**Kick-off: micro servo for radio-controlled models**

Our client, a hobby brand, wants its own micro servo for small model aircraft and robots. A pulse from the receiver names an angle, and the output shaft goes there and holds it. The brand sells it and a contract manufacturer builds it, so it must come off an ordinary line fully tested. We plan 300,000 a year.

**Performance**
- At 6 V: 0.118 N·m at stall, 667°/s unloaded, and at most 3.2 W drawn. It must also work from 4.8 V.
- Lasting load: 0.4 kg on a 10 mm horn.
- Pulses of 900 to 2100 µs command ±60°; 600 to 2400 µs command ±90°. Whatever happens, the horn must not pass 105° from centre.
- Owners push horns on by hand: allow 20 N straight down the shaft.

**Fit**
- Nominal mass 6 g, never above 6.6 g, without lead and plug.
- The body drops into a 22 × 12.2 mm cut-out and is held by two screws, up to 1.7 mm, 27 mm apart on the centre line.
- At most 16 mm below the mounting face and 12 mm above it, shaft included.
- Horns: existing 24-tooth, 3.9 mm pattern, held by a 1.7 mm thread-forming screw.
- Receiver: three 0.64 mm square pins at 2.54 mm pitch.

**Use and brand**
- Dry use, -10 to +50 °C. Water resistance is not asked for.
- Room for the brand's mark on both long sides, at least 14 × 8 mm each.

**Cost**
- US$3.00 ex works, lead included. This is a price-led product: a feature that the buyer can't feel on the horn has to earn its place.

Processes and suppliers are open.

**Design reasoning**

**From the horn to the teeth**

A 0.4 kg load on a 10 mm horn is 0.4 × 9.81 × 0.01 = 0.04 N·m, a third of stall. Stall sizes the teeth and axles; the lasting load sizes the heat. The 20 N push needs a path of its own.

The cut-out fixes the body at 21.5 × 11.6 mm. With 0.7 mm walls beside the gears and 0.17 mm of running clearance, no wheel can exceed 9.85 mm. That limit shapes the whole train.

**Motor, sensor and gears in one small hole**

| Choice | Taken | Alternative | Why it loses |
|---|---|---|---|
| Motor | upright, 7 × 10 mm | lying along the body | needs a crown gear, whose mesh depends on how far the motor is pushed in |
| Reduction | four spur stages | three of 6.3:1 | 44 teeth on a 9.85 mm wheel means module 0.22; a 7-tooth pinion of that module leaves less than 0.1 mm between its roots and a 1.0 mm pin |
| Gear material | plastics | brass | the three idlers hold about 255 mm³: 2.2 g against 0.34 g |
| Sensor | hollow potentiometer on a separate steel shaft | potentiometer with its own shaft | its rotor would take the horn's push and side load |
| Output bearing | plain bore | ball bearing | a bought part and added mass, for a bore loaded to only 4 MPa |

The motor stands at one end, with the potentiometer under the output shaft at the other. A deck separates them from the gears. This takes 14.5 mm below the mounting face; a 12 mm motor would take 16.5 and miss the limit.

**Four meshes on two axles**

The gears zigzag between the sensor shaft and a steel pin 6.0 mm away. The motor sits 5.0 mm beyond the pin.

| Mesh | Teeth | Module | Wheel face, mm | Driven gear's torque at stall |
|---|---|---|---|---|
| motor pinion to A | 8:42 | 0.2 | 0.6 | 3.4 mN·m |
| A to B | 10:38 | 0.25 | 0.8 | 12 mN·m |
| B to C | 10:38 | 0.25 | 1.9 | 40 mN·m |
| C to output | 7:23 | 0.4 | 4.8 | 118 mN·m |

The total is 249:1. The torques allow a tenth lost in each mesh.

- **Torque:** the motor must give 118 / 249 / 0.9⁴ = 0.72 mN·m. It has 0.82 at 0.5 A, and 0.79 at the 0.48 A that passes the bridge.
- **Speed:** 667°/s needs 27,700 rpm. The motor runs at 31,000 free, which leaves 11% for drag.
- **Power:** a 12 ohm winding keeps the supply current at stall to 0.49 A, or 2.9 W.
- **Rotor:** a coreless cup weighs 0.3 g with its shaft. Its inertia counts 249² times at the horn, so a heavy iron rotor would slow every start.

Stall puts 118 / 4.6 = 25.7 N on the last teeth, or 28 N along the line of action; the motor's margin can raise that to about 30 N. I estimate root bending at 36 MPa in gear C and 32 in the output gear, before the notch effect. Gear C is therefore glass-filled nylon. Every mesh pairs a nylon with acetal, which wears better than acetal on itself.

The 1.0 mm pin spans 9.5 mm between its seats. It sees 28 × 6.9 × 2.6 / 9.5 = 53 N·mm, or about 540 MPa. Soft stainless steel could bend; hardened 420 yields only at about 1,400 MPa.

**Keeping the thumb off the sensor**

The output gear is pressed home on the sensor shaft's end. A push goes down the shaft to a 2.2 mm collar, which lands on a boss on the deck: 20 N on 1.96 mm² is 10 MPa. Gear B runs between collar and output gear and keeps its 0.14 mm of float. The potentiometer's rotor has more end play than the shaft, so no push reaches it.

At the top, a 3.95 mm journal runs in the cover. The mesh puts 19 N there and a 10 mm horn another 14 N: 33 / (3.95 × 2.1) = 4 MPa.

**A stop that the firmware can't overrule**

A lug on the output wheel meets two ribs in the tower at ±95°, 5° past the widest command. Stall presses it with 118 / 3.5 = 34 N. The potentiometer's 210° covers the 190° between stops.

**Three case mouldings and two long screws**

The middle case opens upward for the gears and downward for motor, potentiometer and board. Two 16 mm screws on one diagonal clamp all three mouldings; two more would add 0.22 g. The heads sit in corner reliefs, clear of the floor. Nylon fills thin walls more readily than ABS.

| Piece | Material | Process | What the process asks |
|---|---|---|---|
| Top, middle and bottom cases | PA6 | injection moulding | 0.5° draft outside, parting at the rims |
| Output gear, gear B | acetal | injection moulding | three gates, sunk 0.2 mm |
| Gear A | PA6 | injection moulding | same gates, lapped core pin |
| Gear C | PA6-GF30 | injection moulding | same gates, lapped core pin |
| Motor pinion | acetal | injection moulding | one gate in the closed end |
| Gear pin, sensor shaft | stainless steel 420 | cold heading, hardening, grinding | round sections, flats formed before hardening |
| Control board | FR4 | etched, placed, reflowed | all parts on one side |
| Labels | PET film | die cutting | plain outline |

At 300,000 a year the moulds pay for themselves, and no gear needs cutting.

Bought: motor, potentiometer, three screws, the board's components, lead, crimped plug and motor wires.

**Board and wires**

The board lies under the potentiometer, whose terminals solder straight into it. A 3.3 V regulator feeds controller and sensor, so a 4.8 V supply is enough. The lead hangs in a bow under the parts and leaves through a notch, where the bottom cover squeezes its 0.9 mm cores to 0.7. A pull should stop there, before the solder; that has to be tested. To pass the cut-out, the lead folds down into a channel in the end of the bottom cover.

**Building and opening it**

1. Press the potentiometer, then the motor with its pinion, into the middle case from below. Bond the motor.
2. From above, add sensor shaft, pin, gears A, B and C, and the output gear. Grease them.
3. Fit the top cover and the pin screw.
4. Hold the cover down and turn the case over. Seat and solder the board. Swapped motor wires would drive the servo into its stop, so they are blue and red.
5. Fit the bottom cover and case screws, test the sweep, and stick on the labels. Line tests of torque, speed and current are still to be laid down.

Two screws open it again. The output gear has to be pulled off its shaft, then the others lift out; the board doesn't without unsoldering, and the motor is bonded in as well.

**Against the memo**

| Target | Verdict |
|---|---|
| 0.118 N·m at 6 V | 9% in hand at the motor if no mesh loses more than a tenth, which is a guess; a winding 25 °C warmer has 13.2 ohm and gives just the 0.72 mN·m needed, and a hotter one gives less, so the motor must be stronger unless the losses prove smaller; the output gear's notches see at most 51 of acetal's 65 MPa if the teeth bear evenly, but play can load one end harder; to be tested |
| 667°/s | not shown: drag may take 0.79 × (1 - 27.7 / 31) = 0.08 mN·m at the motor, and must be measured. A step from rest takes a little longer than speed alone suggests |
| 3.2 W | 2.9 W at stall at 20 °C, but missed at -10 °C: 10.6 ohm draws 3.3 W, so full drive must be trimmed in the cold. A reversal at full speed would draw nearly twice that for a moment, so the firmware must first short the motor until the potentiometer stands still. That draws nothing, and the motor then starts from rest at 6 × 0.49 = 2.9 W, but reversals become a little slower; to be tested |
| Works at 4.8 V | to be tested |
| 0.4 kg at 10 mm | teeth at a third of stall, about 0.3 W in the winding; endurance to be tested |
| ±60° and ±90° by pulse | room for both; firmware to be tested |
| Never past 105° | stops at 95° under stall torque; a hit at full speed or in a crash to be tested |
| 20 N push | the pocket's floor sees 35 of acetal's 65 MPa; the 1.0 mm deck's bending is still to be worked out |
| 6 g, 6.6 at most | about 6 g by adding up the parts, but the board's components, solder and grease have no mass in the model; whole servos must be weighed |
| Cut-out and screws | met: 21.5 × 11.7 over the labels; 1.9 mm holes, 27 apart. The 0.5 mm left at the end wouldn't pass the 0.9 mm lead, so the channel there adds 0.5: 1.0 mm in all |
| 16 below, 12 above | met: 14.5 and 11.8 |
| Horn and receiver | met: 24 teeth, 3.9 mm, 1.4 mm screw hole; 2.54 mm plug |
| -10 to +50 °C, dry | to be tested |
| Brand's mark | met: 16 × 9 on each side |
| US$3.00 | not costed; moulded gears, plain bearings and two case screws serve it |

With a 3.8 mm face on the last mesh, the notches in the output gear would come close to acetal's 65 MPa at stall, and play could take them past it. The face is therefore 4.8 mm: 65 × 3.8 / 4.8 = 51 MPa at most, which leaves a quarter for play. Whether that is enough has to be tested. With the same notch factor, 51 / 32, gear A reaches all of its nylon's 45 MPa, and gear C 57 of the 60 at a weld line. Their notches must be worked out before release, and the faces widened if this holds.

Stall is for moments only. After 1 s at full drive without movement, the firmware, which isn't in the model yet, must cut the drive to a third, which still holds the lasting load. In that second 2.8 W warms the 0.3 g rotor by about 25 °C. The cut spares the winding; it doesn't lower the peak on the teeth.

Weak spots still open, to be put to the brand:
- There is no clutch, so a crash can strip teeth. Would it sell spare gears?
- I expect about 2° of lash at the horn. What is its limit?

design.py (build123d, millimetres) builds the pieces and their assembly, and ends with product, the parts list, where each made piece names the folder of its shop programs. Its other words: bodies: what moves as one, the first standing still; joins: how the copies of a body hold; joints: a tree, each at 0 in the pose drawn; stops: copies that meet at the end of a range; couples: gears, screws, belts and cables; cables: drawn only; order: each copy with the way it comes from, and how far; show: about six seconds of the product at work; part_of: the larger machine; yearly: how many are made in a year; spec: the ratings, loads, sizes and flows of such a product; drives: what moves each axis; tools: tool points with their payload.

FILE: design.py
"""6 g analog micro servo: coreless motor, four spur stages on two axles, potentiometer feedback.

x runs along the body with the lead toward -x, z runs up the output shaft.
"""
import math

from build123d import *


# ---------------------------------------------------------------- case, outside
LENGTH, WIDTH, CORNER_R, EDGE_R = 21.5, 11.6, 0.9, 0.5
Z_LOW_SEAM, Z_TOP_SEAM, Z_SHOULDER, Z_TOWER, Z_SPLINE = 5.4, 14.5, 19.5, 23.7, 26.3
TOWER_D = WIDTH - 0.12  # flush with the drafted sides at the shoulder
LOBE_D, TOWER_EDGE_R, CREASE_R = 5.8, 1.0, 0.3
BEAD_D, BEAD_H, PIP_D, PIP_H = 4.8, 0.1, 2.2, 0.6
EAR_SPAN, EAR_ROOT_W, EAR_TIP_W, EAR_T, EAR_CORNER_R, EAR_EDGE_R = 30.4, 10.3, 8.2, 1.2, 0.9, 0.2
EAR_HOLE_D, EAR_HOLE_PITCH = 1.9, 27.0
RELIEF, RELIEF_H = 2.4, 0.7
NOTCH_W, NOTCH_H = 4.2, 1.2
LABEL_L, LABEL_H, LABEL_T = 16.0, 9.0, 0.05  # silver film, left unprinted
WALL, DRAFT = 0.8, 0.5
# ABS doesn't fill the 0.6 to 0.7 mm walls beside the screws and gears, so the case is black nylon
SLOPE = math.tan(math.radians(DRAFT))
LOW_INSET = (Z_TOP_SEAM - Z_LOW_SEAM) * SLOPE

# ---------------------------------------------------------------- gear train
# Module, pinion teeth and wheel teeth of each stage, 249:1 in all; then, in modules, how far the pinion is shifted out
# and the wheel in, and the addendum and the flank's depth of the pinion and of the wheel
STAGE_1 = (0.2, 8, 42, 0.25, (0.95, 0.85), (0.95, 0.85))
STAGE_2 = (0.25, 10, 38, 0.3, (0.95, 0.85), (1.0, 0.85))
STAGE_3 = (0.25, 10, 38, 0.45, (0.9, 0.85), (1.0, 0.75))
STAGE_4 = (0.4, 7, 23, 0.15, (0.95, 0.85), (0.85, 0.75))
PRESSURE_ANGLE, BACKLASH = 25, 0.1  # each gear gives half the backlash, in modules
# With the bearings' play taken up the contact ratios are 1.08, 1.16, 1.10 and 1.09.
# Stall puts 30 N on the last mesh, and bends the roots with 36 MPa in gear C (moist glass-filled nylon bears 100, or 60 at a weld line),
# 32 in the output gear and 35 in gear B (acetal, 65), and 28 in gear A (nylon, 45).


def centres(stage):
    return stage[0] * (stage[1] + stage[2]) / 2


def ratio(stage):
    return stage[2] / stage[1]


X_OUT = -4.85
X_PIN = X_OUT + centres(STAGE_4)
X_MOTOR = X_PIN + centres(STAGE_1)

# The stack from the deck up; each idler ends in a thrust ring, and has an end float at both faces
# The gaps between the wheels stay open with float and tilt taken up.
Z_DECK, DECK_T, PAD_D, PAD_H, SHAFT_BOSS_D = 12.0, 1.0, 2.4, 0.26, 2.9
FLOAT, SHAFT_FLOAT = 0.06, 0.07  # at each face on the gear pin, and on the sensor shaft
WHEEL_GAP, OUT_GAP, RING_D, THRUST_H = 0.38, 0.25, 1.9, 0.06
A_FACE, B_FACE, C_FACE, OUT_FACE = 0.6, 0.8, 1.9, 4.8
Z_A = Z_DECK + PAD_H + FLOAT
Z_B = Z_A + A_FACE + WHEEL_GAP
Z_C = Z_B + B_FACE + WHEEL_GAP
Z_OUT = Z_C + C_FACE + OUT_GAP
Z_THRUST = Z_OUT + OUT_FACE + THRUST_H + SHAFT_FLOAT
Z_CEILING = Z_DECK - DECK_T
BEARING_PLAY, PLAY = 0.03, 0.1  # on the diameter of each greased bore, and of each socket
GAP = 0.1  # between faces that mustn't touch when the case is shut
CRUSH, CRUSH_R = 0.1, 0.4  # height and radius of the ribs that a press fit flattens
GATE_RING_R, OUT_GATE_RING_R, DIMPLE_D, DIMPLE_DEPTH = 2.6, 3.4, 1.1, 0.2  # three sunk gates under each wheel
PINION_HUB_D, PINION_HUB_H, PINION_CAP, HUB_GAP, HUB_GRIP = 2.5, 0.7, 0.3, 0.27, 0.01
Z_PINION = Z_A - HUB_GAP - PINION_HUB_H
PIN_D, PIN_L, PIN_CHAMFER, PIN_SEAT_D = 1.0, 12.3, 0.1, 1.01

# The sensor shaft: a journal in the deck, a collar on the deck's boss, and the axle of gear B
SHAFT_D, SHAFT_FLAT, SHAFT_FOOT_L, SHAFT_FOOT_KEY_L = 1.3, 0.4, 4.3, 2.4
SHAFT_COLLAR_D, SHAFT_COLLAR_H = 2.2, 0.5
AXLE_D, AXLE_FLAT, AXLE_PILOT_L, AXLE_KEY_L, AXLE_CHAMFER = 1.0, 0.3, 1.6, 1.8, 0.05
Z_COLLAR = Z_B - SHAFT_FLOAT - SHAFT_COLLAR_H
SHAFT_TOP_L = Z_OUT + AXLE_PILOT_L + AXLE_KEY_L - Z_COLLAR

# ---------------------------------------------------------------- output gear
# The spline takes a 24-tooth, 3.9 mm micro servo horn.
SPLINE_TEETH, SPLINE_D, SPLINE_ROOT_D, SPLINE_CHAMFER = 24, 3.9, 3.6, 0.25
JOURNAL_D, JOURNAL_PLAY = 3.95, 0.04
HORN_HOLE_D, HORN_HOLE_DEPTH = 1.4, 4.4  # for a 1.7 mm thread-forming horn screw
THRUST_D, OUT_HUB_D, OUT_RIM_D, OUT_WEB = 5.4, 3.4, 6.2, 1.1
KEY_GRIP, KEY_RIB_H, KEY_RIB_R = 0.01, 0.05, 0.15
LUG_IN_R, LUG_OUT_R, LUG_ANGLE, LUG_H = 3.0, 4.0, 44, 1.3
SWEEP, TRAVEL, STOP_ANGLE = 90, 95, 16  # the stops lie beyond the widest sweep that can be commanded

# ---------------------------------------------------------------- case, inside
GEAR_ROOM_R, PINION_ROOM_R, TRACK_IN_R, TRACK_OUT_R, PIN_BOSS_R = 5.1, 2.2, 2.75, 4.6, 1.15
LIP_T, LIP_H, LIP_CORNER_R, LIP_GAP, LIP_END_GAP, LIP_CHAMFER, FIT = 0.6, 0.4, 2.0, 5.5, 5.2, 0.1, 0.06
STEP_T, STEP_H = 0.38, 0.5  # stepped joint at the lower seam
COLUMN_R, COLUMN_CLEAR, INNER_R = 1.2, 2.7, 0.22
SEAT_DEPTH, LEAD_IN, MOTOR_REST_D = 2.9, 0.3, 4.0
CORE_D, CORE_X, CORE_Y, MID_CORE_D, MID_CORE_DEPTH = 2.6, 0.8, 3.1, 2.0, 1.4
CORNER_CORE_D, CORNER_CORE_INSET = 1.3, 1.8
RAIL_Y, RAIL_H, BOARD_RIB_XS, BOARD_RIB_LEAD = 4.45, 0.5, (-6.4, 1.2), 0.6
POST_X, POST_Y, POST_W = -3.5, 4.3, 1.0
Z_SEAT = Z_CEILING - SEAT_DEPTH

# ---------------------------------------------------------------- screws
SCREW_X, SCREW_Y = LENGTH / 2 - RELIEF / 2, WIDTH / 2 - RELIEF / 2
SCREW_PLACES = [(SCREW_X, -SCREW_Y), (-SCREW_X, SCREW_Y)]
SCREW_D, SCREW_L, SCREW_PITCH, SCREW_HEAD_D, SCREW_HEAD_H, SCREW_CROWN_R = 1.0, 16.0, 0.3, 1.8, 0.6, 0.42
SCREW_CLEAR_D, SCREW_PILOT_D, SCREW_PILOT_DEPTH, SCREW_THREAD_L = 1.15, 0.8, 3.6, 4.0
PIN_SCREW_HEAD_D, PIN_SCREW_HEAD_H, PIN_SCREW_CROWN_R, RECESS_DEPTH = 2.1, 0.45, 0.2, 0.35
PIN_SCREW_D, PIN_SCREW_L, PIN_FLOAT = 1.2, 1.4, 0.25  # it closes the gear pin's bore, and stops clear of the longest pin
Z_PIN = Z_TOWER + PIP_H - PIN_SCREW_L - PIN_FLOAT - PIN_L

# ---------------------------------------------------------------- motor, sensor, board, lead
MOTOR_D, MOTOR_L, MOTOR_NOSE_D, MOTOR_NOSE_H, MOTOR_SHAFT_D, MOTOR_SHAFT_L = 7.0, 10.0, 2.7, 0.15, 0.8, 1.8
KNURL_D, KNURL_L, KNURL_RIDGE, KNURL_RIDGES, UNIT_PLAY = 0.86, 0.5, 0.1, 8, 0.05
CAN_WALL, END_CAP_T, MAGNET_D, MAGNET_L, CUP_WALL, AIR_GAP = 0.45, 1.5, 4.8, 7.0, 0.35, 0.15
POT_D, POT_H, POT_FLAT = 8.4, 2.8, 3.6
POT_HUB_D, POT_DISC_D, POT_DISC_T, POT_END_PLAY = 2.6, 5.6, 0.8, 0.15
TERMINAL_X, TERMINAL_PITCH, TERMINAL_D, TERMINAL_L = -3.3, 1.8, 0.5, 1.8
BOARD_L, BOARD_W, BOARD_T, BOARD_CORNER, X_BOARD = 12.0, 9.6, 0.8, 2.4, -3.75
Z_BOARD = Z_SEAT - RAIL_H - BOARD_T  # the face with the parts, which looks down
# Holes, from the board's middle and seen from the parts' side
LEAD_HOLES = [(4.9, y) for y in (1.5, 0, -1.5)]
POT_HOLES = [(X_OUT + TERMINAL_X - X_BOARD, n * TERMINAL_PITCH) for n in (1, 0, -1)]
MOTOR_HOLES = [(4.9, y) for y in (3.0, -3.0)]
LEAD_HOLE_D, TERMINAL_HOLE_D, WIRE_HOLE_D = 0.6, 0.7, 0.5
CORE_WIRE_D = 0.9
LEAD_BEND_R = 3.0  # the lead hangs in a bow under the board's parts
THIN_WIRE_D, MOTOR_LEAD_ANGLES = 0.4, (210, 150)  # the motor's wires leave its end cap sideways
Z_LEAD = Z_LOW_SEAM + (STEP_H + NOTCH_H) / 2  # the bottom cover's lip squeezes the lead to 0.7 in the notch
# The plug fits a receiver's 2.54 mm header with 0.64 mm square pins
PLUG_L, PLUG_W, PLUG_T, PLUG_PITCH, PLUG_KEY, HEADER_PIN = 14.0, 7.8, 2.6, 2.54, 0.6, 0.64
CONTACT_W, CONTACT_L, SOCKET_L, CRIMP_D, PLUG_NOSE = 1.6, 11.0, 5.5, 1.3, 1.0
LANCE_W, LANCE_H, WINDOW_L = 0.8, 0.35, 3.5
X_PLUG, Y_PLUG = -62.0, 1.8  # the lead is made to order, and drawn short

UP = (Align.CENTER, Align.CENTER, Align.MIN)
DOWN = (Align.CENTER, Align.CENTER, Align.MAX)


# ---------------------------------------------------------------- sketches
def polar(radius, degrees):
    return radius * math.cos(math.radians(degrees)), radius * math.sin(math.radians(degrees))


def outline(inset=0.0, corner=None):
    """The case's plan, drawn in by inset."""
    with BuildSketch() as plan:
        RectangleRounded(LENGTH - 2 * inset, WIDTH - 2 * inset, corner or max(CORNER_R - inset, 0.3))
    return plan.sketch


def rim(outer, inner, clear):
    """A band round the case between two plans, broken at the screw columns."""
    with BuildSketch() as band:
        add(outer)
        add(inner, mode=Mode.SUBTRACT)
        with Locations(*SCREW_PLACES):
            Rectangle(clear, clear, mode=Mode.SUBTRACT)
    return band.sketch


def sector(inner_r, outer_r, start, end):
    with BuildSketch() as piece:
        with BuildLine():
            for radius in (inner_r, outer_r):
                CenterArc((0, 0), radius, start, end - start)
            for angle in (start, end):
                Line(polar(inner_r, angle), polar(outer_r, angle))
        make_face()
    return piece.sketch


def flatted(diameter, flat):
    """A circle with a flat on its +x side, so far from the axis."""
    with BuildSketch() as section:
        Circle(diameter / 2)
        with Locations((flat, 0)):
            Rectangle(diameter, diameter, align=(Align.MIN, Align.CENTER), mode=Mode.SUBTRACT)
    return section.sketch


def spur(module, teeth, shift, addendum, depth):
    """Involute teeth with full round roots that run smoothly into the flanks; one tooth points along +x."""
    alpha, pitch = math.radians(PRESSURE_ANGLE), 360 / teeth
    pitch_r = module * teeth / 2
    base_r, tip_r = pitch_r * math.cos(alpha), pitch_r + module * (shift + addendum)
    foot_r = max(base_r, pitch_r + module * (shift - depth))
    thickness = module * (math.pi / 2 + 2 * shift * math.tan(alpha) - BACKLASH / 2)

    def half_angle(radius):
        beta = math.acos(base_r / radius)
        return math.degrees(thickness / 2 / pitch_r + math.tan(alpha) - alpha - math.tan(beta) + beta)

    half_gap = math.radians(pitch / 2 - half_angle(foot_r))
    lean = half_gap + math.acos(base_r / foot_r)
    root_r = foot_r * (math.cos(half_gap) - math.sin(half_gap) * (1 - math.sin(lean)) / math.cos(lean))
    flank = [(r, half_angle(r)) for r in (foot_r, (foot_r + tip_r) / 2, tip_r)]
    edges = []
    for at in (n * pitch for n in range(teeth)):
        rise, fall = ([polar(r, at + side * half) for r, half in flank] for side in (-1, 1))
        gap = [fall[0], polar(root_r, at + pitch / 2), polar(foot_r, at + pitch - flank[0][1])]
        edges += [Edge.make_three_point_arc(*arc) for arc in (rise, [rise[2], polar(tip_r, at), fall[2]], fall[::-1], gap)]
    return Face(Wire(edges))


def pinion(stage):
    module, teeth, _, shift, heights, _ = stage
    return spur(module, teeth, shift, *heights)


def wheel(stage):
    module, _, teeth, shift, _, heights = stage
    return spur(module, teeth, -shift, *heights)


def keyhole(diameter, flat):
    """The hole for a flatted shaft; a rib on the flat takes the slack out."""
    with BuildSketch() as hole:
        add(flatted(diameter, flat))
        with Locations((flat - KEY_RIB_H + KEY_RIB_R, 0)):
            Circle(KEY_RIB_R, mode=Mode.SUBTRACT)
    return hole.sketch


def at_height(z, sketch, x=0.0):
    return Pos(x, 0, z) * sketch


def drafted(radius, height, mode=Mode.ADD):
    """A round boss or pocket that narrows upward by the draft."""
    return Cone(radius, radius - height * SLOPE, height, align=UP, mode=mode)


def gate_dimples(radius):
    """Three dimples in a wheel's underside, which keep the gates' pips off the next wheel."""
    with BuildPart() as dimples:
        with PolarLocations(radius, 3):
            Cone(DIMPLE_D / 2, DIMPLE_D / 2 - DIMPLE_DEPTH / 2, DIMPLE_DEPTH, align=UP)
    return dimples.part


def room(inset, z_mouth, z_floor):
    """The hollow of a case part, drafted from its mouth, less the two screw columns."""
    depth = z_floor - z_mouth
    with BuildPart() as hollow:
        extrude(at_height(z_mouth, outline(inset)), depth, taper=DRAFT)
        fillet(hollow.edges().group_by(Axis.Z)[-1 if depth > 0 else 0], INNER_R)
        with Locations(*[Location((x, y, z_mouth), (0 if depth > 0 else 180, 0, 0)) for x, y in SCREW_PLACES]):
            Cone(COLUMN_R, COLUMN_R + abs(depth) * SLOPE, abs(depth), align=UP, mode=Mode.SUBTRACT)
    return hollow.part


# ---------------------------------------------------------------- case
def make_top_cover():
    z_inside, z_roof, lobe_room_r = Z_SHOULDER - WALL, Z_TOWER - WALL, LOBE_D / 2 - WALL
    with BuildPart() as towers:
        for x, diameter, turn in ((X_OUT, TOWER_D, 0), (X_PIN, LOBE_D, 180)):
            with Locations(Location((x, 0, z_inside), (0, 0, turn))):
                drafted(diameter / 2, Z_TOWER - z_inside)
        fillet([e for e in towers.edges() if e.bounding_box().size.Z > WALL and abs(e.center().Y) > WALL], CREASE_R)
        fillet(towers.edges().group_by(Axis.Z)[-1], TOWER_EDGE_R)
    with BuildPart() as ears:
        with BuildSketch(Plane.XY.offset(Z_TOP_SEAM)) as plan:
            half = [(LENGTH / 2 - WALL / 2, EAR_ROOT_W / 2), (EAR_SPAN / 2, EAR_TIP_W / 2)]
            side = half + [(x, -y) for x, y in half[::-1]]
            Polygon(*(side + [(-x, -y) for x, y in side])[::-1], align=None)
            fillet([v for v in plan.vertices() if abs(v.X) > LENGTH / 2], EAR_CORNER_R)
        extrude(amount=EAR_T)
        fillet(ears.edges().group_by(Axis.Z)[-1], EAR_EDGE_R)
        with Locations(*[(way * EAR_HOLE_PITCH / 2, 0, Z_TOP_SEAM + EAR_T) for way in (-1, 1)]):
            Hole(EAR_HOLE_D / 2)
    with BuildSketch() as track:
        Circle(TRACK_OUT_R)
        Circle(TRACK_IN_R, mode=Mode.SUBTRACT)
        stop = 180 - TRAVEL - LUG_ANGLE / 2
        for start in (stop - STOP_ANGLE, -stop):
            add(sector(TRACK_IN_R / 2, GEAR_ROOM_R, start, start + STOP_ANGLE), mode=Mode.SUBTRACT)
        # The pin's boss stands free in the lesser lobe, on four ribs
        with Locations((X_PIN - X_OUT, 0)):
            Circle(lobe_room_r)
            Circle(PIN_BOSS_R, mode=Mode.SUBTRACT)
            Rectangle(TOWER_D, WALL, mode=Mode.SUBTRACT)
            Rectangle(WALL, LOBE_D, mode=Mode.SUBTRACT)

    with BuildPart() as cover:
        extrude(at_height(Z_TOP_SEAM, outline()), Z_SHOULDER - Z_TOP_SEAM, taper=DRAFT)
        fillet(cover.edges().group_by(Axis.Z)[-1], EDGE_R)
        add([towers.part, ears.part])
        with Locations((X_OUT, 0, Z_TOWER)):
            Cone(BEAD_D / 2, BEAD_D / 2 - BEAD_H, BEAD_H, align=UP)
        with Locations((X_PIN, 0, Z_TOWER)):
            drafted(PIP_D / 2, PIP_H)
        # Gear room, scooped out round both axles
        add(room(WALL, Z_TOP_SEAM, z_inside), mode=Mode.SUBTRACT)
        for x, radius, top in ((X_OUT, GEAR_ROOM_R, Z_THRUST), (X_PIN, GEAR_ROOM_R, z_inside), (X_PIN, PINION_ROOM_R, Z_THRUST)):
            with Locations((x, 0, Z_TOP_SEAM)):
                drafted(radius, top - Z_TOP_SEAM, Mode.SUBTRACT)
        # Track of the stop lug, ended by two ribs
        extrude(at_height(Z_THRUST, track.sketch, X_OUT), z_roof - Z_THRUST, mode=Mode.SUBTRACT)
        # Pilot holes of the case screws
        with Locations(*[(x, y, Z_TOP_SEAM) for x, y in SCREW_PLACES]):
            Cylinder(SCREW_PILOT_D / 2, SCREW_PILOT_DEPTH, align=UP, mode=Mode.SUBTRACT)
        # Bores of the output journal and of the gear pin, each with a lead-in
        for x, diameter in ((X_OUT, JOURNAL_D + JOURNAL_PLAY), (X_PIN, PIN_SEAT_D)):
            with Locations((x, 0, Z_THRUST)):
                Cylinder(diameter / 2, Z_SPLINE - Z_THRUST, align=UP, mode=Mode.SUBTRACT)
                Cone(diameter / 2 + PIN_CHAMFER, diameter / 2, PIN_CHAMFER, align=UP, mode=Mode.SUBTRACT)
    return cover.part


def make_middle_case():
    bay_inset, z_step = LOW_INSET + WALL, Z_LOW_SEAM + STEP_H + GAP
    well = outline(WALL + FIT + LIP_T, LIP_CORNER_R)
    with BuildSketch() as lip:
        add(rim(outline(WALL + FIT), well, COLUMN_CLEAR))
        with Locations(((X_OUT + X_PIN) / 2, 0)):
            Rectangle(X_PIN - X_OUT + LIP_GAP, WIDTH, mode=Mode.SUBTRACT)
        Rectangle(LENGTH, LIP_END_GAP, align=(Align.MAX, Align.CENTER), mode=Mode.SUBTRACT)
    with BuildPart() as board_seat:
        for way in (-1, 1):
            with Locations((X_BOARD + BOARD_CORNER / 2, way * (RAIL_Y + WALL / 2), Z_SEAT)):
                Box(BOARD_L - BOARD_CORNER, WALL, RAIL_H, align=DOWN)
            with Locations(*[(x, way * ((BOARD_W + FIT) / 2 + CRUSH_R), Z_BOARD) for x in BOARD_RIB_XS]):
                Cylinder(CRUSH_R, Z_SEAT - Z_BOARD, align=UP)
                Cone(CRUSH_R / 4, CRUSH_R, BOARD_RIB_LEAD, align=DOWN)
    with BuildPart() as socket:
        with Locations((X_MOTOR, 0, Z_SEAT)):
            Cone(MOTOR_D / 2 + LEAD_IN, MOTOR_D / 2, LEAD_IN, align=UP)
            Cylinder(MOTOR_D / 2 + LEAD_IN, LEAD_IN, align=DOWN)
        extrude(at_height(Z_SEAT, outline(bay_inset + FIT)), LEAD_IN, both=True, mode=Mode.INTERSECT)
        with Locations((X_MOTOR, 0, Z_SEAT)):
            Cylinder((MOTOR_D + PLAY) / 2, SEAT_DEPTH, align=UP)
            Cylinder((MOTOR_NOSE_D + PLAY) / 2, Z_TOP_SEAM - Z_SEAT, align=UP)
        with Locations((X_MOTOR, 0, Z_SEAT + 2 * LEAD_IN)):
            with PolarLocations(MOTOR_D / 2 - CRUSH / 2 + CRUSH_R, 3, start_angle=60):
                Cylinder(CRUSH_R, SEAT_DEPTH - 2 * LEAD_IN, align=UP, mode=Mode.SUBTRACT)
                Cone(CRUSH_R / 2, CRUSH_R, LEAD_IN, align=DOWN, mode=Mode.SUBTRACT)
    with BuildSketch() as pot_seat:
        add(flatted(POT_D + PLAY, POT_FLAT))
        with PolarLocations(POT_D / 2 - CRUSH + CRUSH_R, 3, start_angle=60):
            Circle(CRUSH_R, mode=Mode.SUBTRACT)

    with BuildPart() as case:
        extrude(at_height(Z_TOP_SEAM, outline()), Z_LOW_SEAM - Z_TOP_SEAM, taper=DRAFT)
        # Locating lip and sunken gear deck; a push on the output comes down the sensor shaft, whose collar lands on the boss
        extrude(at_height(Z_TOP_SEAM, lip.sketch), LIP_H)
        chamfer(case.edges().group_by(Axis.Z)[-1], LIP_CHAMFER)
        extrude(at_height(Z_DECK, well), Z_TOP_SEAM - Z_DECK, mode=Mode.SUBTRACT)
        with Locations((X_OUT, 0, Z_DECK), (X_PIN, 0, Z_DECK)):
            Cylinder(GEAR_ROOM_R, Z_TOP_SEAM - Z_DECK, align=UP, mode=Mode.SUBTRACT)
        for x, diameter, top in ((X_OUT, SHAFT_BOSS_D, Z_COLLAR - SHAFT_FLOAT), (X_PIN, PAD_D, Z_DECK + PAD_H)):
            with Locations((x, 0, Z_DECK)):
                Cylinder(diameter / 2, top - Z_DECK, align=UP)
        with Locations((X_OUT, 0, Z_COLLAR - SHAFT_FLOAT)):
            CounterSinkHole((SHAFT_D + BEARING_PLAY) / 2, (SHAFT_D + BEARING_PLAY) / 2 + PIN_CHAMFER, Z_COLLAR - Z_SEAT, 90)
        with Locations((X_PIN, 0, Z_DECK + PAD_H)):
            CounterSinkHole(PIN_SEAT_D / 2, PIN_SEAT_D / 2 + PIN_CHAMFER, Z_DECK + PAD_H - Z_PIN, 90)
        # Bay with the screw columns; four ribs guide the board over the potentiometer's terminals and onto two rails
        add(room(bay_inset, Z_LOW_SEAM, Z_SEAT), mode=Mode.SUBTRACT)
        with Locations(*[(x, y, Z_LOW_SEAM) for x, y in SCREW_PLACES]):
            Cylinder(SCREW_CLEAR_D / 2, Z_TOP_SEAM - Z_LOW_SEAM, align=UP, mode=Mode.SUBTRACT)
        add(board_seat.part)
        rebate = rim(outline(LOW_INSET + STEP_T), outline(bay_inset + 1.5 * FIT), COLUMN_CLEAR - 2 * FIT)
        extrude(at_height(Z_LOW_SEAM, rebate), z_step - Z_LOW_SEAM, mode=Mode.SUBTRACT)
        # The motor's socket and the potentiometer's flatted seat, each with three ribs, and the coring between them
        add(socket.part, mode=Mode.SUBTRACT)
        extrude(at_height(Z_SEAT, pot_seat.sketch, X_OUT), SEAT_DEPTH, mode=Mode.SUBTRACT)
        with Locations((X_OUT, 0, Z_SEAT)):
            Cone(POT_D / 2 + LEAD_IN / 2, POT_D / 2 - LEAD_IN, 1.5 * LEAD_IN, align=UP, arc_size=270, rotation=(0, 0, 45), mode=Mode.SUBTRACT)
        with Locations(*[(CORE_X, way * CORE_Y, Z_SEAT) for way in (-1, 1)]):
            drafted(CORE_D / 2, SEAT_DEPTH, Mode.SUBTRACT)
        with Locations((CORE_X, 0, Z_SEAT)):
            drafted(MID_CORE_D / 2, MID_CORE_DEPTH, Mode.SUBTRACT)
        with Locations(*[(way * (LENGTH / 2 - CORNER_CORE_INSET), way * (WIDTH / 2 - CORNER_CORE_INSET), Z_SEAT) for way in (-1, 1)]):
            drafted(CORNER_CORE_D / 2, SEAT_DEPTH, Mode.SUBTRACT)
        # Notch of the lead
        with Locations((-LENGTH / 2, 0, Z_LOW_SEAM)):
            Box(3 * WALL, NOTCH_W, NOTCH_H, align=UP, mode=Mode.SUBTRACT)
    return case.part


def make_bottom_cover():
    room_inset = LOW_INSET + WALL
    lead_inset = LOW_INSET + STEP_T + FIT  # the channel's floor is flush with the lip
    with BuildSketch() as feet:
        with Locations(*[(POST_X, way * (POST_Y + WALL / 2)) for way in (-1, 1)]):
            Rectangle(POST_W, WALL)
    with BuildPart() as tray:
        add(room(room_inset, Z_LOW_SEAM, WALL))
        # The floor steps up over the screw heads
        with Locations(*SCREW_PLACES):
            Cylinder(RELIEF / 2 + WALL, RELIEF_H + WALL, align=UP, mode=Mode.SUBTRACT)
        # The pad under the motor, the feet of the two posts under the board, and the end wall behind the lead's channel
        with Locations((X_MOTOR, 0)):
            Cylinder(MOTOR_REST_D / 2, Z_CEILING - MOTOR_L - GAP, align=UP, mode=Mode.SUBTRACT)
        with BuildSketch(Plane.XY.offset(Z_LOW_SEAM)):
            add(feet.sketch)
            with Locations((lead_inset - LENGTH / 2, 0)):
                Rectangle(WALL, NOTCH_W + 2 * WALL, align=(Align.MIN, Align.CENTER))
        extrude(amount=-Z_LOW_SEAM, taper=-DRAFT, mode=Mode.SUBTRACT)

    with BuildPart() as cover:
        extrude(at_height(Z_LOW_SEAM, outline(LOW_INSET)), -Z_LOW_SEAM, taper=DRAFT)
        fillet(cover.edges().group_by(Axis.Z)[0], EDGE_R)
        # Tray and stepped lip
        add(tray.part, mode=Mode.SUBTRACT)
        extrude(at_height(Z_LOW_SEAM, rim(outline(LOW_INSET + STEP_T + FIT), outline(room_inset), COLUMN_CLEAR) + feet.sketch), STEP_H)
        chamfer(cover.edges().group_by(Axis.Z)[-1], LIP_CHAMFER)
        # The posts back the board's bare edges, and through it the potentiometer
        with Locations(*[(POST_X, way * (POST_Y + BOARD_W / 2) / 2, Z_LOW_SEAM) for way in (-1, 1)]):
            Box(POST_W, BOARD_W / 2 - POST_Y, Z_BOARD - GAP - Z_LOW_SEAM, align=UP)
        chamfer(cover.edges().group_by(Axis.Z)[-1], LIP_CHAMFER)
        # Channel that lets the lead past the end of the cut-out
        with BuildSketch(Plane.XY.offset(Z_LOW_SEAM)):
            with Locations((-LENGTH / 2, 0)):
                Rectangle(2 * lead_inset, NOTCH_W)
        extrude(amount=-Z_LOW_SEAM, taper=-DRAFT, mode=Mode.SUBTRACT)
        # Corner reliefs for the screw heads
        for x, y in SCREW_PLACES:
            with BuildSketch():
                with Locations((math.copysign(LENGTH / 2, x), math.copysign(WIDTH / 2, y))):
                    RectangleRounded(2 * RELIEF, 2 * RELIEF, RELIEF / 2)
            extrude(amount=RELIEF_H, mode=Mode.SUBTRACT)
        with Locations(*SCREW_PLACES):
            Cylinder(SCREW_CLEAR_D / 2, Z_LOW_SEAM, align=UP, mode=Mode.SUBTRACT)
    return cover.part


def make_label():
    with BuildPart() as label:
        Box(LABEL_L, LABEL_H, LABEL_T, align=UP)
    return label.part


# ---------------------------------------------------------------- gears
def compound_gear(driven, face, driving, height, axle_d):
    # A wheel of one stage under the pinion of the next, loose on its axle
    bore_r = (axle_d + BEARING_PLAY) / 2
    with BuildPart() as gear:
        extrude(wheel(driven), face)
        extrude(at_height(face, pinion(driving)), height - THRUST_H - face)
        Cylinder(RING_D / 2, height, align=UP)
        Cylinder(bore_r, height, align=UP, mode=Mode.SUBTRACT)
        Cone(bore_r + PIN_CHAMFER, bore_r, PIN_CHAMFER, align=UP, mode=Mode.SUBTRACT)
        add(gate_dimples(GATE_RING_R), mode=Mode.SUBTRACT)
    return gear.part


def make_gear_a():
    return compound_gear(STAGE_1, A_FACE, STAGE_2, Z_C - FLOAT - Z_A, PIN_D)


def make_gear_b():
    return compound_gear(STAGE_2, B_FACE, STAGE_3, Z_OUT - SHAFT_FLOAT - Z_B, AXLE_D)


def make_gear_c():
    return compound_gear(STAGE_3, C_FACE, STAGE_4, Z_THRUST - FLOAT - Z_C, PIN_D)


def make_output_gear():
    journal_top, top = Z_TOWER + BEAD_H - Z_OUT, Z_SPLINE - Z_OUT
    pitch, mean_r = 360 / SPLINE_TEETH, (SPLINE_D + SPLINE_ROOT_D) / 4
    with BuildPart() as spline:
        with BuildSketch(Plane.XY.offset(journal_top)):
            with BuildLine():
                for at in (n * pitch for n in range(SPLINE_TEETH)):
                    for diameter, middle in ((SPLINE_D, at), (SPLINE_ROOT_D, at + pitch / 2)):
                        ThreePointArc(polar(mean_r, middle - pitch / 4), polar(diameter / 2, middle), polar(mean_r, middle + pitch / 4))
            make_face()
        extrude(amount=top - journal_top)
        with Locations((0, 0, top)):
            Cone(SPLINE_D / 2 - SPLINE_CHAMFER + OUT_FACE, SPLINE_D / 2 - SPLINE_CHAMFER, OUT_FACE, align=DOWN, mode=Mode.INTERSECT)
    pocket_d = AXLE_D - KEY_GRIP

    with BuildPart() as gear:
        # Wheel, thrust collar, stop lug and journal
        extrude(wheel(STAGE_4), OUT_FACE)
        extrude(at_height(OUT_FACE, sector(LUG_IN_R, LUG_OUT_R, 180 - LUG_ANGLE / 2, 180 + LUG_ANGLE / 2)), LUG_H)
        Cylinder(THRUST_D / 2, OUT_FACE + THRUST_H, align=UP)
        Cylinder(JOURNAL_D / 2, journal_top, align=UP)
        add(spline.part)
        with Locations((0, 0, top)):
            CounterSinkHole(HORN_HOLE_D / 2, HORN_HOLE_D / 2 + LEAD_IN / 2, HORN_HOLE_DEPTH, 90)
        # Coring between hub and rim
        with BuildSketch(Plane.XZ):
            with Locations(((OUT_RIM_D + OUT_HUB_D) / 4, 0)):
                RectangleRounded((OUT_RIM_D - OUT_HUB_D) / 2, 2 * (OUT_FACE - OUT_WEB), 2 * INNER_R)
        revolve(axis=Axis.Z, mode=Mode.SUBTRACT)
        add(gate_dimples(OUT_GATE_RING_R), mode=Mode.SUBTRACT)
        # The keyed pocket; its floor is pressed home on the sensor shaft's end, and so leaves gear B its float
        extrude(keyhole(pocket_d, AXLE_FLAT), AXLE_PILOT_L + AXLE_KEY_L, mode=Mode.SUBTRACT)
        Cylinder(pocket_d / 2, AXLE_PILOT_L + GAP, align=UP, mode=Mode.SUBTRACT)
        Cone(pocket_d / 2 + PIN_CHAMFER, pocket_d / 2, PIN_CHAMFER, align=UP, mode=Mode.SUBTRACT)
    return gear.part


def make_motor_pinion():
    # The blind bore stops on the shaft's end, and has its size under the teeth; only the thick hub is tight, over the knurl
    depth, tight_r = Z_CEILING + MOTOR_SHAFT_L - Z_PINION, (MOTOR_SHAFT_D - HUB_GRIP) / 2
    with BuildPart() as gear:
        Cylinder(PINION_HUB_D / 2, PINION_HUB_H, align=UP)
        extrude(at_height(PINION_HUB_H, pinion(STAGE_1)), depth + PINION_CAP - PINION_HUB_H)
        Cylinder(tight_r, PINION_HUB_H, align=UP, mode=Mode.SUBTRACT)
        Cone(tight_r + PIN_CHAMFER, tight_r, PIN_CHAMFER, align=UP, mode=Mode.SUBTRACT)
        with Locations((0, 0, PINION_HUB_H)):
            Cylinder(MOTOR_SHAFT_D / 2, depth - PINION_HUB_H, align=UP, mode=Mode.SUBTRACT)
    return gear.part


def make_pot_shaft():
    # The collar's underside is at z = 0; the lower flat turns the potentiometer, the upper one keys the output gear
    with BuildPart() as shaft:
        Cylinder(SHAFT_D / 2, SHAFT_FOOT_L, align=DOWN)
        chamfer(shaft.edges().sort_by(Axis.Z)[0], PIN_CHAMFER)
        Cylinder(SHAFT_COLLAR_D / 2, SHAFT_COLLAR_H, align=UP)
        Cylinder(AXLE_D / 2, SHAFT_TOP_L, align=UP)
        chamfer(shaft.edges().sort_by(Axis.Z)[-1], AXLE_CHAMFER)
        for flat, start, length in ((SHAFT_FLAT, -SHAFT_FOOT_L, SHAFT_FOOT_KEY_L), (AXLE_FLAT, SHAFT_TOP_L - AXLE_KEY_L, AXLE_KEY_L)):
            with Locations((flat, 0, start)):
                Box(SHAFT_D, SHAFT_D, length, align=(Align.MIN, Align.CENTER, Align.MIN), mode=Mode.SUBTRACT)
    return shaft.part


def make_gear_pin():
    # The axle of gears A and C
    with BuildPart() as pin:
        Cylinder(PIN_D / 2, PIN_L, align=UP)
        chamfer(pin.edges().filter_by(GeomType.CIRCLE), PIN_CHAMFER)
    return pin.part


def make_control_board():
    # Its corners at the lead end clear the screw column
    with BuildPart() as board:
        with BuildSketch() as plan:
            Rectangle(BOARD_L, BOARD_W)
            chamfer(plan.vertices().group_by(Axis.X)[0], BOARD_CORNER)
            for places, diameter in ((LEAD_HOLES, LEAD_HOLE_D), (POT_HOLES, TERMINAL_HOLE_D), (MOTOR_HOLES, WIRE_HOLE_D)):
                with Locations(*places):
                    Circle(diameter / 2, mode=Mode.SUBTRACT)
        extrude(amount=BOARD_T)
    return board.part


# ---------------------------------------------------------------- bought parts
def make_motor_can():
    # Can, end cap and fixed magnet, with the front face at z = 0
    with BuildPart() as can:
        Cylinder(MOTOR_D / 2, MOTOR_L, align=DOWN)
        fillet(can.edges().filter_by(GeomType.CIRCLE), LEAD_IN)
        Cylinder(MOTOR_NOSE_D / 2, MOTOR_NOSE_H, align=UP)
        with Locations((0, 0, -CAN_WALL)):
            Cylinder(MOTOR_D / 2 - CAN_WALL, MOTOR_L - CAN_WALL - END_CAP_T, align=DOWN, mode=Mode.SUBTRACT)
        Cylinder(MAGNET_D / 2, MAGNET_L, align=DOWN)
        with Locations((0, 0, MOTOR_NOSE_H)):
            Cylinder((MOTOR_SHAFT_D + UNIT_PLAY) / 2, MOTOR_NOSE_H + MAGNET_L, align=DOWN, mode=Mode.SUBTRACT)
    return can.part


def make_motor_rotor():
    # Knurled shaft and cup winding
    cup_r, floor = MAGNET_D / 2 + AIR_GAP, MAGNET_L + AIR_GAP
    with BuildPart() as rotor:
        with Locations((0, 0, -2 * CAN_WALL)):
            Cylinder(cup_r + CUP_WALL, floor - CAN_WALL, align=DOWN)
        Cylinder(cup_r, floor, align=DOWN, mode=Mode.SUBTRACT)
        with Locations((0, 0, MOTOR_SHAFT_L)):
            Cylinder(MOTOR_SHAFT_D / 2, MOTOR_SHAFT_L + MOTOR_L - END_CAP_T - UNIT_PLAY, align=DOWN)
        with BuildSketch(Plane.XY.offset(Z_PINION - Z_CEILING + PIN_CHAMFER)):
            with PolarLocations(KNURL_D / 2 - KNURL_RIDGE, KNURL_RIDGES):
                RegularPolygon(KNURL_RIDGE, 4)
        extrude(amount=KNURL_L)
    return rotor.part


def make_pot_body():
    # Housing with three terminals, with the mounting face at z = 0
    with BuildPart() as pot:
        extrude(flatted(POT_D, POT_FLAT), -POT_H)
        chamfer(pot.edges().group_by(Axis.Z)[-1], LEAD_IN)
        with Locations(*[(TERMINAL_X, n * TERMINAL_PITCH, -POT_H) for n in (-1, 0, 1)]):
            Cylinder(TERMINAL_D / 2, TERMINAL_L, align=DOWN)
        Hole((POT_HUB_D + PLAY) / 2)
        with Locations((0, 0, -POT_H / 2)):
            Cylinder((POT_DISC_D + PLAY) / 2, POT_DISC_T + 2 * POT_END_PLAY, mode=Mode.SUBTRACT)
    return pot.part


def make_pot_rotor():
    # Hollow rotor with the wiper's disc; it has more end play than the shaft, so no push or pull reaches it
    with BuildPart() as rotor:
        with Locations((0, 0, -POT_H / 2)):
            Cylinder(POT_HUB_D / 2, POT_H - 2 * POT_END_PLAY)
            Cylinder(POT_DISC_D / 2, POT_DISC_T)
        extrude(keyhole(SHAFT_D, SHAFT_FLAT), -POT_H, mode=Mode.SUBTRACT)
        with Locations((0, 0, -POT_END_PLAY)):
            Cone(SHAFT_FLAT - KEY_RIB_H, SHAFT_D / 2 + PIN_CHAMFER, 2 * LEAD_IN, align=DOWN, mode=Mode.SUBTRACT)
    return rotor.part


def recessed_screw(diameter, length, head_d, head_h, edge_r):
    """A cross-recessed screw; its head bears on z = 0."""
    with BuildPart() as recess:
        with Locations((0, 0, head_h)):
            for turn in (0, 90):
                Box(head_d, head_d / 6, RECESS_DEPTH, align=DOWN, rotation=(0, 0, turn))
            Cone(head_d / 8, head_d * 0.36, RECESS_DEPTH, align=DOWN, mode=Mode.INTERSECT)
    with BuildPart() as screw:
        Cylinder(head_d / 2, head_h, align=UP)
        fillet(screw.edges().sort_by(Axis.Z)[-1], edge_r)
        Cylinder(diameter / 2, length, align=DOWN)
        chamfer(screw.edges().sort_by(Axis.Z)[0], diameter / 8)
        add(recess.part, mode=Mode.SUBTRACT)
    return screw.part


def make_case_screw():
    return recessed_screw(SCREW_D, SCREW_L, SCREW_HEAD_D, SCREW_HEAD_H, SCREW_CROWN_R)


def make_pin_screw():
    return recessed_screw(PIN_SCREW_D, PIN_SCREW_L, PIN_SCREW_HEAD_D, PIN_SCREW_HEAD_H, PIN_SCREW_CROWN_R)


def make_plug_housing():
    # Three-way servo plug, keyed by two bevels; the lead enters at x = 0
    with BuildPart() as plug:
        Box(PLUG_L, PLUG_W, PLUG_T, align=(Align.MAX, Align.CENTER, Align.CENTER))
        chamfer(plug.edges().filter_by(Axis.X).group_by(Axis.Z)[0], PLUG_KEY)
        with Locations(*[(0, n * PLUG_PITCH, 0) for n in (-1, 0, 1)]):
            Box(2 * (PLUG_L - PLUG_NOSE), CONTACT_W, CONTACT_W, mode=Mode.SUBTRACT)
            Box(2 * PLUG_L, 1.5 * HEADER_PIN, 1.5 * HEADER_PIN, mode=Mode.SUBTRACT)
            with Locations((PLUG_NOSE - PLUG_L + SOCKET_L - WINDOW_L / 2, 0, 0)):
                Box(WINDOW_L, CONTACT_W, PLUG_T, align=UP, mode=Mode.SUBTRACT)
    return plug.part


def make_plug_contact():
    # Crimp socket with its mouth at x = 0; its lance latches in the housing's window
    along = (Align.MIN, Align.CENTER, Align.CENTER)
    with BuildPart() as contact:
        Box(SOCKET_L, CONTACT_W, CONTACT_W, align=along)
        with BuildSketch(Plane.YZ.offset(SOCKET_L)):
            Circle(CRIMP_D / 2)
        extrude(amount=CONTACT_L - SOCKET_L)
        with BuildSketch(Plane.XZ):
            Polygon((SOCKET_L / 2, CONTACT_W / 2), (SOCKET_L, CONTACT_W / 2), (SOCKET_L, CONTACT_W / 2 + LANCE_H), align=None)
        extrude(amount=LANCE_W / 2, both=True)
        Box(SOCKET_L - PLUG_NOSE / 2, HEADER_PIN, HEADER_PIN, align=along, mode=Mode.SUBTRACT)
    return contact.part


def meshing(turn, teeth, other_teeth, toward):
    """How far a gear is turned to mesh with one of so many teeth, from which it lies toward that angle."""
    return (toward + 180 + 180 / other_teeth + (toward - turn) * teeth / other_teeth) % (360 / other_teeth)

TURN_C = meshing(0, STAGE_4[2], STAGE_4[1], 0)
TURN_B = meshing(TURN_C, STAGE_3[2], STAGE_3[1], 180)
TURN_A = meshing(TURN_B, STAGE_2[2], STAGE_2[1], 0)
TURN_PINION = meshing(TURN_A, STAGE_1[2], STAGE_1[1], 0)

if __name__ == "__main__":
    label, case_screw, contact = make_label(), make_case_screw(), make_plug_contact()
    on_side = Location((0, -(WIDTH - LOW_INSET) / 2, (Z_LOW_SEAM + Z_TOP_SEAM) / 2), (90 + DRAFT, 0, 0))
    assembly = Compound(children=[
        Location() * make_middle_case(),  # Middle case-1
        Location() * make_top_cover(),  # Top cover-1
        Location() * make_bottom_cover(),  # Bottom cover-1
        Location((X_OUT, 0, Z_OUT)) * make_output_gear(),  # Output gear-1
        Location((X_PIN, 0, Z_C), (0, 0, TURN_C)) * make_gear_c(),  # Gear C-1
        Location((X_OUT, 0, Z_B), (0, 0, TURN_B)) * make_gear_b(),  # Gear B-1
        Location((X_PIN, 0, Z_A), (0, 0, TURN_A)) * make_gear_a(),  # Gear A-1
        Location((X_MOTOR, 0, Z_PINION), (0, 0, TURN_PINION)) * make_motor_pinion(),  # Motor pinion-1
        Location((X_PIN, 0, Z_PIN)) * make_gear_pin(),  # Gear pin-1
        Location((X_MOTOR, 0, Z_CEILING)) * make_motor_can(),  # Motor can-1
        Location((X_MOTOR, 0, Z_CEILING)) * make_motor_rotor(),  # Motor rotor-1
        Location((X_OUT, 0, Z_CEILING)) * make_pot_body(),  # Potentiometer-1
        Location((X_OUT, 0, Z_CEILING)) * make_pot_rotor(),  # Potentiometer rotor-1
        Location((X_OUT, 0, Z_COLLAR)) * make_pot_shaft(),  # Potentiometer shaft-1
        Location((X_BOARD, 0, Z_BOARD + BOARD_T), (180, 0, 0)) * make_control_board(),  # Control board-1
        Location((X_PIN, 0, Z_TOWER + PIP_H), (0, 0, 45)) * make_pin_screw(),  # Pin screw-1
        *[Location((x, y, RELIEF_H), (180, 0, 0)) * case_screw for x, y in SCREW_PLACES],  # Case screw
        *[Rot(0, 0, turn) * on_side * label for turn in (0, 180)],  # Label
        Location((X_PLUG, Y_PLUG, PLUG_T / 2)) * make_plug_housing(),  # Plug housing-1
        *[Location((X_PLUG - PLUG_L + PLUG_NOSE, Y_PLUG + n * PLUG_PITCH, PLUG_T / 2)) * contact for n in (-1, 0, 1)],  # Plug contact
    ])

# ---------------------------------------------------------------- product
STALL_TORQUE, TOP_SPEED = 0.118, 667
MOTOR_TORQUE = 0.82  # N mm at stall
MOTOR = "coreless DC motor 7 x 10, 0.8 mm knurled shaft, 6 V 0.5 A, 31000 rpm, 0.82 mN m at stall, clockwise at the shaft with red on plus"
POT = "hollow-rotor servo potentiometer 5 kohm, 210 degrees, for a flatted 1.3 mm shaft"
PLUG = "servo plug, 3-way, 2.54 mm pitch, crimp contacts 3 A"
LEAD_WAY = [((-16.0, -1.8, 6.0), 0), ((-23.0, -3.2, 5.4), 8), ((-33.0, -1.5, 4.4), 5), ((-45.0, 0.6, 3.5), 12), ((-53.0, 1.8, 2.7), 12)]


def lead_core(n, colour):
    (x, y), side = LEAD_HOLES[n + 1], n * CORE_WIRE_D
    inside = [["frame", [X_BOARD + x, -y, Z_BOARD], [0, 0, -1]]]
    inside += [["frame", [X_BOARD + x - run, across, Z_BOARD - LEAD_BEND_R], [-1, 0, 0]] for run, across in ((LEAD_BEND_R, -y), (2 * LEAD_BEND_R - WALL, side))]
    inside += [["frame", [-LENGTH / 2 + depth, side, Z_LEAD], [-1, 0, 0]] for depth in (WALL, 0)]
    way = [(-LENGTH / 2, 0, Z_LEAD), *(place for place, _ in LEAD_WAY), (X_PLUG, Y_PLUG, PLUG_T / 2)]
    outside = []
    for before, (place, roll), after in zip(way, LEAD_WAY, way[2:]):
        outside.append(["frame", list(Vector(place) + Vector(0, *polar(side, -roll))), list(Vector(after) - Vector(before))])
    plug = [["frame", [x, Y_PLUG + n * PLUG_PITCH, PLUG_T / 2], [-1, 0, 0]] for x in (X_PLUG, X_PLUG - PLUG_L + PLUG_NOSE + CONTACT_L)]
    return {"d": CORE_WIRE_D, "finish": colour + " plastic", "through": inside + outside + plug}


def motor_wire(n, colour):
    (x, y), out = MOTOR_HOLES[n], polar(1, MOTOR_LEAD_ANGLES[n])
    return {"d": THIN_WIRE_D, "finish": colour + " plastic", "through": [
        ["frame", [X_MOTOR + out[0] * MOTOR_D / 2, out[1] * MOTOR_D / 2, Z_CEILING - MOTOR_L + END_CAP_T / 2], [*out, 0]],
        ["frame", [X_BOARD + x, -y, (WALL + Z_BOARD) / 2 + BOARD_T], [0, 0, 1]],
        ["frame", [X_BOARD + x, -y, Z_BOARD], [0, 0, 1]]]}


def spindle(name, x, z):
    return {"name": name, "type": "hinge", "on": "frame", "moves": name, "at": [x, 0, z], "axis": [0, 0, 1]}


def from_above(travel, *copies):
    return {"put": list(copies), "from": [0, 0, 1], "travel": travel}


def from_below(travel, *copies):
    return {"put": list(copies), "from": [0, 0, -1], "travel": travel}


product = {
    "name": "6 g analog micro servo",
    "yearly": 300000,
    "pieces": {
        "Top cover": {"folder": "top_cover", "material": "PA6", "finish": "black plastic"},
        "Middle case": {"folder": "middle_case", "material": "PA6", "finish": "black plastic"},
        "Bottom cover": {"folder": "bottom_cover", "material": "PA6", "finish": "black plastic"},
        "Output gear": {"folder": "output_gear", "material": "acetal (POM)", "finish": "white plastic"},
        "Gear C": {"folder": "gear_c", "material": "PA6-GF30", "finish": "white plastic"},
        "Gear B": {"folder": "gear_b", "material": "acetal (POM)", "finish": "white plastic"},
        "Gear A": {"folder": "gear_a", "material": "PA6", "finish": "white plastic"},
        "Motor pinion": {"folder": "motor_pinion", "material": "acetal (POM)", "finish": "white plastic"},
        "Gear pin": {"folder": "gear_pin", "material": "stainless steel 420", "finish": "stainless steel"},
        "Potentiometer shaft": {"folder": "pot_shaft", "material": "stainless steel 420", "finish": "stainless steel"},
        "Control board": {"folder": "control_board", "material": "FR4", "finish": "green plastic"},
        "Label": {"folder": "label", "material": "PET", "finish": "#c4c4cc plastic"},
        "Motor can": {"bought": MOTOR, "material": "steel", "finish": "nickel", "grams": 1.6},
        "Motor rotor": {"bought": MOTOR, "material": "copper", "finish": "copper", "grams": 0.3},
        "Potentiometer": {"bought": POT, "material": "plastic", "finish": "#6fae5a plastic", "grams": 0.4},
        "Potentiometer rotor": {"bought": POT, "material": "plastic", "finish": "white plastic", "grams": 0.05},
        "Case screw": {"bought": "thread-forming screw 1.0 x 16, pan head, cross recess", "material": "steel", "finish": "nickel", "grams": 0.11,
                       "threads": [{"male": True, "d": SCREW_D, "pitch": -SCREW_PITCH, "from": [0, 0, SCREW_THREAD_L - SCREW_L], "to": [0, 0, -SCREW_L]}]},
        "Pin screw": {"bought": "thread-forming screw 1.2 x 1.4, wafer head, cross recess", "material": "steel", "finish": "blackened steel", "grams": 0.02,
                      "threads": [{"male": True, "d": PIN_SCREW_D, "pitch": -SCREW_PITCH, "from": [0, 0, 0], "to": [0, 0, -PIN_SCREW_L]}]},
        "Plug housing": {"bought": PLUG, "material": "plastic", "finish": "black plastic", "grams": 0.2},
        "Plug contact": {"bought": PLUG, "material": "brass", "finish": "brass", "grams": 0.05},
    },
    "bodies": {
        "frame": ["Middle case-1"],
        "output": ["Output gear-1", "Potentiometer shaft-1", "Potentiometer rotor-1"],
        "gear C": ["Gear C-1"],
        "gear B": ["Gear B-1"],
        "gear A": ["Gear A-1"],
        "rotor": ["Motor rotor-1", "Motor pinion-1"],
    },
    # The gear pin needs no join: it is shut in between its blind seat and the pin screw.
    # Ribs grip the potentiometer, the motor and the sensor shaft's two flats, and a knurl the pinion.
    # The motor has a spot of adhesive as well, and the bottom cover's pad keeps it in mesh without either.
    "joins": [
        ["Potentiometer-1", "Middle case-1", "press"],
        ["Motor can-1", "Middle case-1", "press"],
        ["Motor can-1", "Middle case-1", "glue"],
        ["Potentiometer-1", "Control board-1", "solder"],
        ["Motor pinion-1", "Motor rotor-1", "press"],
        ["Potentiometer rotor-1", "Potentiometer shaft-1", "press"],
        ["Output gear-1", "Potentiometer shaft-1", "press"],
        ["Label-1", "Middle case-1", "glue"],
        ["Label-2", "Middle case-1", "glue"],
    ],
    "joints": [
        {**spindle("output", X_OUT, Z_TOWER), "range": [-TRAVEL, TRAVEL]},
        spindle("gear C", X_PIN, Z_C),
        spindle("gear B", X_OUT, Z_B),
        spindle("gear A", X_PIN, Z_A),
        spindle("rotor", X_MOTOR, Z_CEILING),
    ],
    "stops": [{"joint": "output", "at": end, "between": ["Output gear-1", "Top cover-1"]} for end in (-TRAVEL, TRAVEL)],
    "couples": [
        {"follows": "gear C", "drive": "output", "ratio": -ratio(STAGE_4), "between": ["Gear C-1", "Output gear-1"]},
        {"follows": "gear B", "drive": "gear C", "ratio": -ratio(STAGE_3), "between": ["Gear B-1", "Gear C-1"]},
        {"follows": "gear A", "drive": "gear B", "ratio": -ratio(STAGE_2), "between": ["Gear A-1", "Gear B-1"]},
        {"follows": "rotor", "drive": "gear A", "ratio": -ratio(STAGE_1), "between": ["Motor pinion-1", "Gear A-1"]},
    ],
    # The lasting load is a third of the stall torque.
    "drives": [{"joint": "output", "by": ["Motor can-1", "Motor rotor-1"], "rated": 0.04, "peak": STALL_TORQUE, "speed": TOP_SPEED, "brake": False}],
    # The payload is the lasting load on the user's 10 mm horn, and is put at the spline
    "tools": [{"on": "Output gear-1", "at": [X_OUT, 0, Z_SPLINE], "payload_kg": 0.4}],
    # Supply: one rail of 4.8 to 6 V from the receiver, 0.49 A at stall, by the red and black cores of the lead to J1.
    # Logic: 3.3 V, 5 mA, from the regulator U2 to the controller U1, the bridge's inputs and the potentiometer.
    # Command: pulses of 900 to 2100 us by the white core to J1 and U1.
    # Motor: 0.48 A at stall from the H-bridge Q1 to Q4 (1 A, 0.45 ohm), by the blue wire from M1.1 and the red one from M1.2.
    # Plus on blue turns the output anticlockwise, seen from above, and the wiper toward the 3.3 V terminal on the +y side.
    # Potentiometer: its terminals are soldered into the board at RV1, and U1 reads the wiper.
    # There is no brake and no stop circuit: without the supply only the gears' friction holds the output.
    "cables": [
        lead_core(-1, "black"), lead_core(0, "red"), lead_core(1, "white"),
        motor_wire(0, "blue"), motor_wire(1, "red"),
    ],
    # Teeth and axles are greased before the top cover goes on.
    # The case is turned over for the board, which comes with its lead; once it lies in its seat, the terminals and the motor's wires are soldered.
    # The plug comes crimped to the lead, and is listed as a step of its own
    "order": [
        {"put": ["Middle case-1"]},
        from_below(18, "Potentiometer-1", "Potentiometer rotor-1"),
        {"group": "motor", "steps": [{"put": ["Motor can-1", "Motor rotor-1"]}, from_above(4, "Motor pinion-1")]},
        from_below(14, "@motor"),
        from_above(8, "Potentiometer shaft-1"),
        from_above(6, "Gear pin-1"),
        from_above(10, "Gear A-1"),
        from_above(14, "Gear B-1"),
        from_above(18, "Gear C-1"),
        from_above(22, "Output gear-1"),
        from_above(38, "Top cover-1"),
        from_above(42, "Pin screw-1"),
        from_below(20, "Control board-1"),
        {"put": ["Plug housing-1", "Plug contact-1", "Plug contact-2", "Plug contact-3"], "from": [0, 0, 1], "travel": 5},
        from_below(30, "Bottom cover-1"),
        from_below(45, "Case screw-1", "Case screw-2"),
        {"put": ["Label-1"], "from": [0, -1, 0], "travel": 10},
        {"put": ["Label-2"], "from": [0, 1, 0], "travel": 10},
    ],
    "show": [
        {"move": {"output": 60}, "seconds": 1},
        {"move": {"output": -60}, "seconds": 1.3},
        {"move": {"output": SWEEP}, "seconds": 1.3},
        {"move": {"output": -SWEEP}, "seconds": 1.5},
        {"move": {"output": 0}, "seconds": 1},
    ],
    "part_of": "radio-controlled model",
    "spec": {
        "mates": [["Top cover-1", "holes 27"]],
        "work": [{"drive": "rotor", "by": "motor", "out": "output", "travel": 2 * TRAVEL, "newtons": 1000 * STALL_TORQUE, "rated": MOTOR_TORQUE}],
        "grams": 6,
        "volts": 6,
        "watts": 3.2,
        "loads": [{"joint": "output", "newton_metres": STALL_TORQUE}],
    },
}
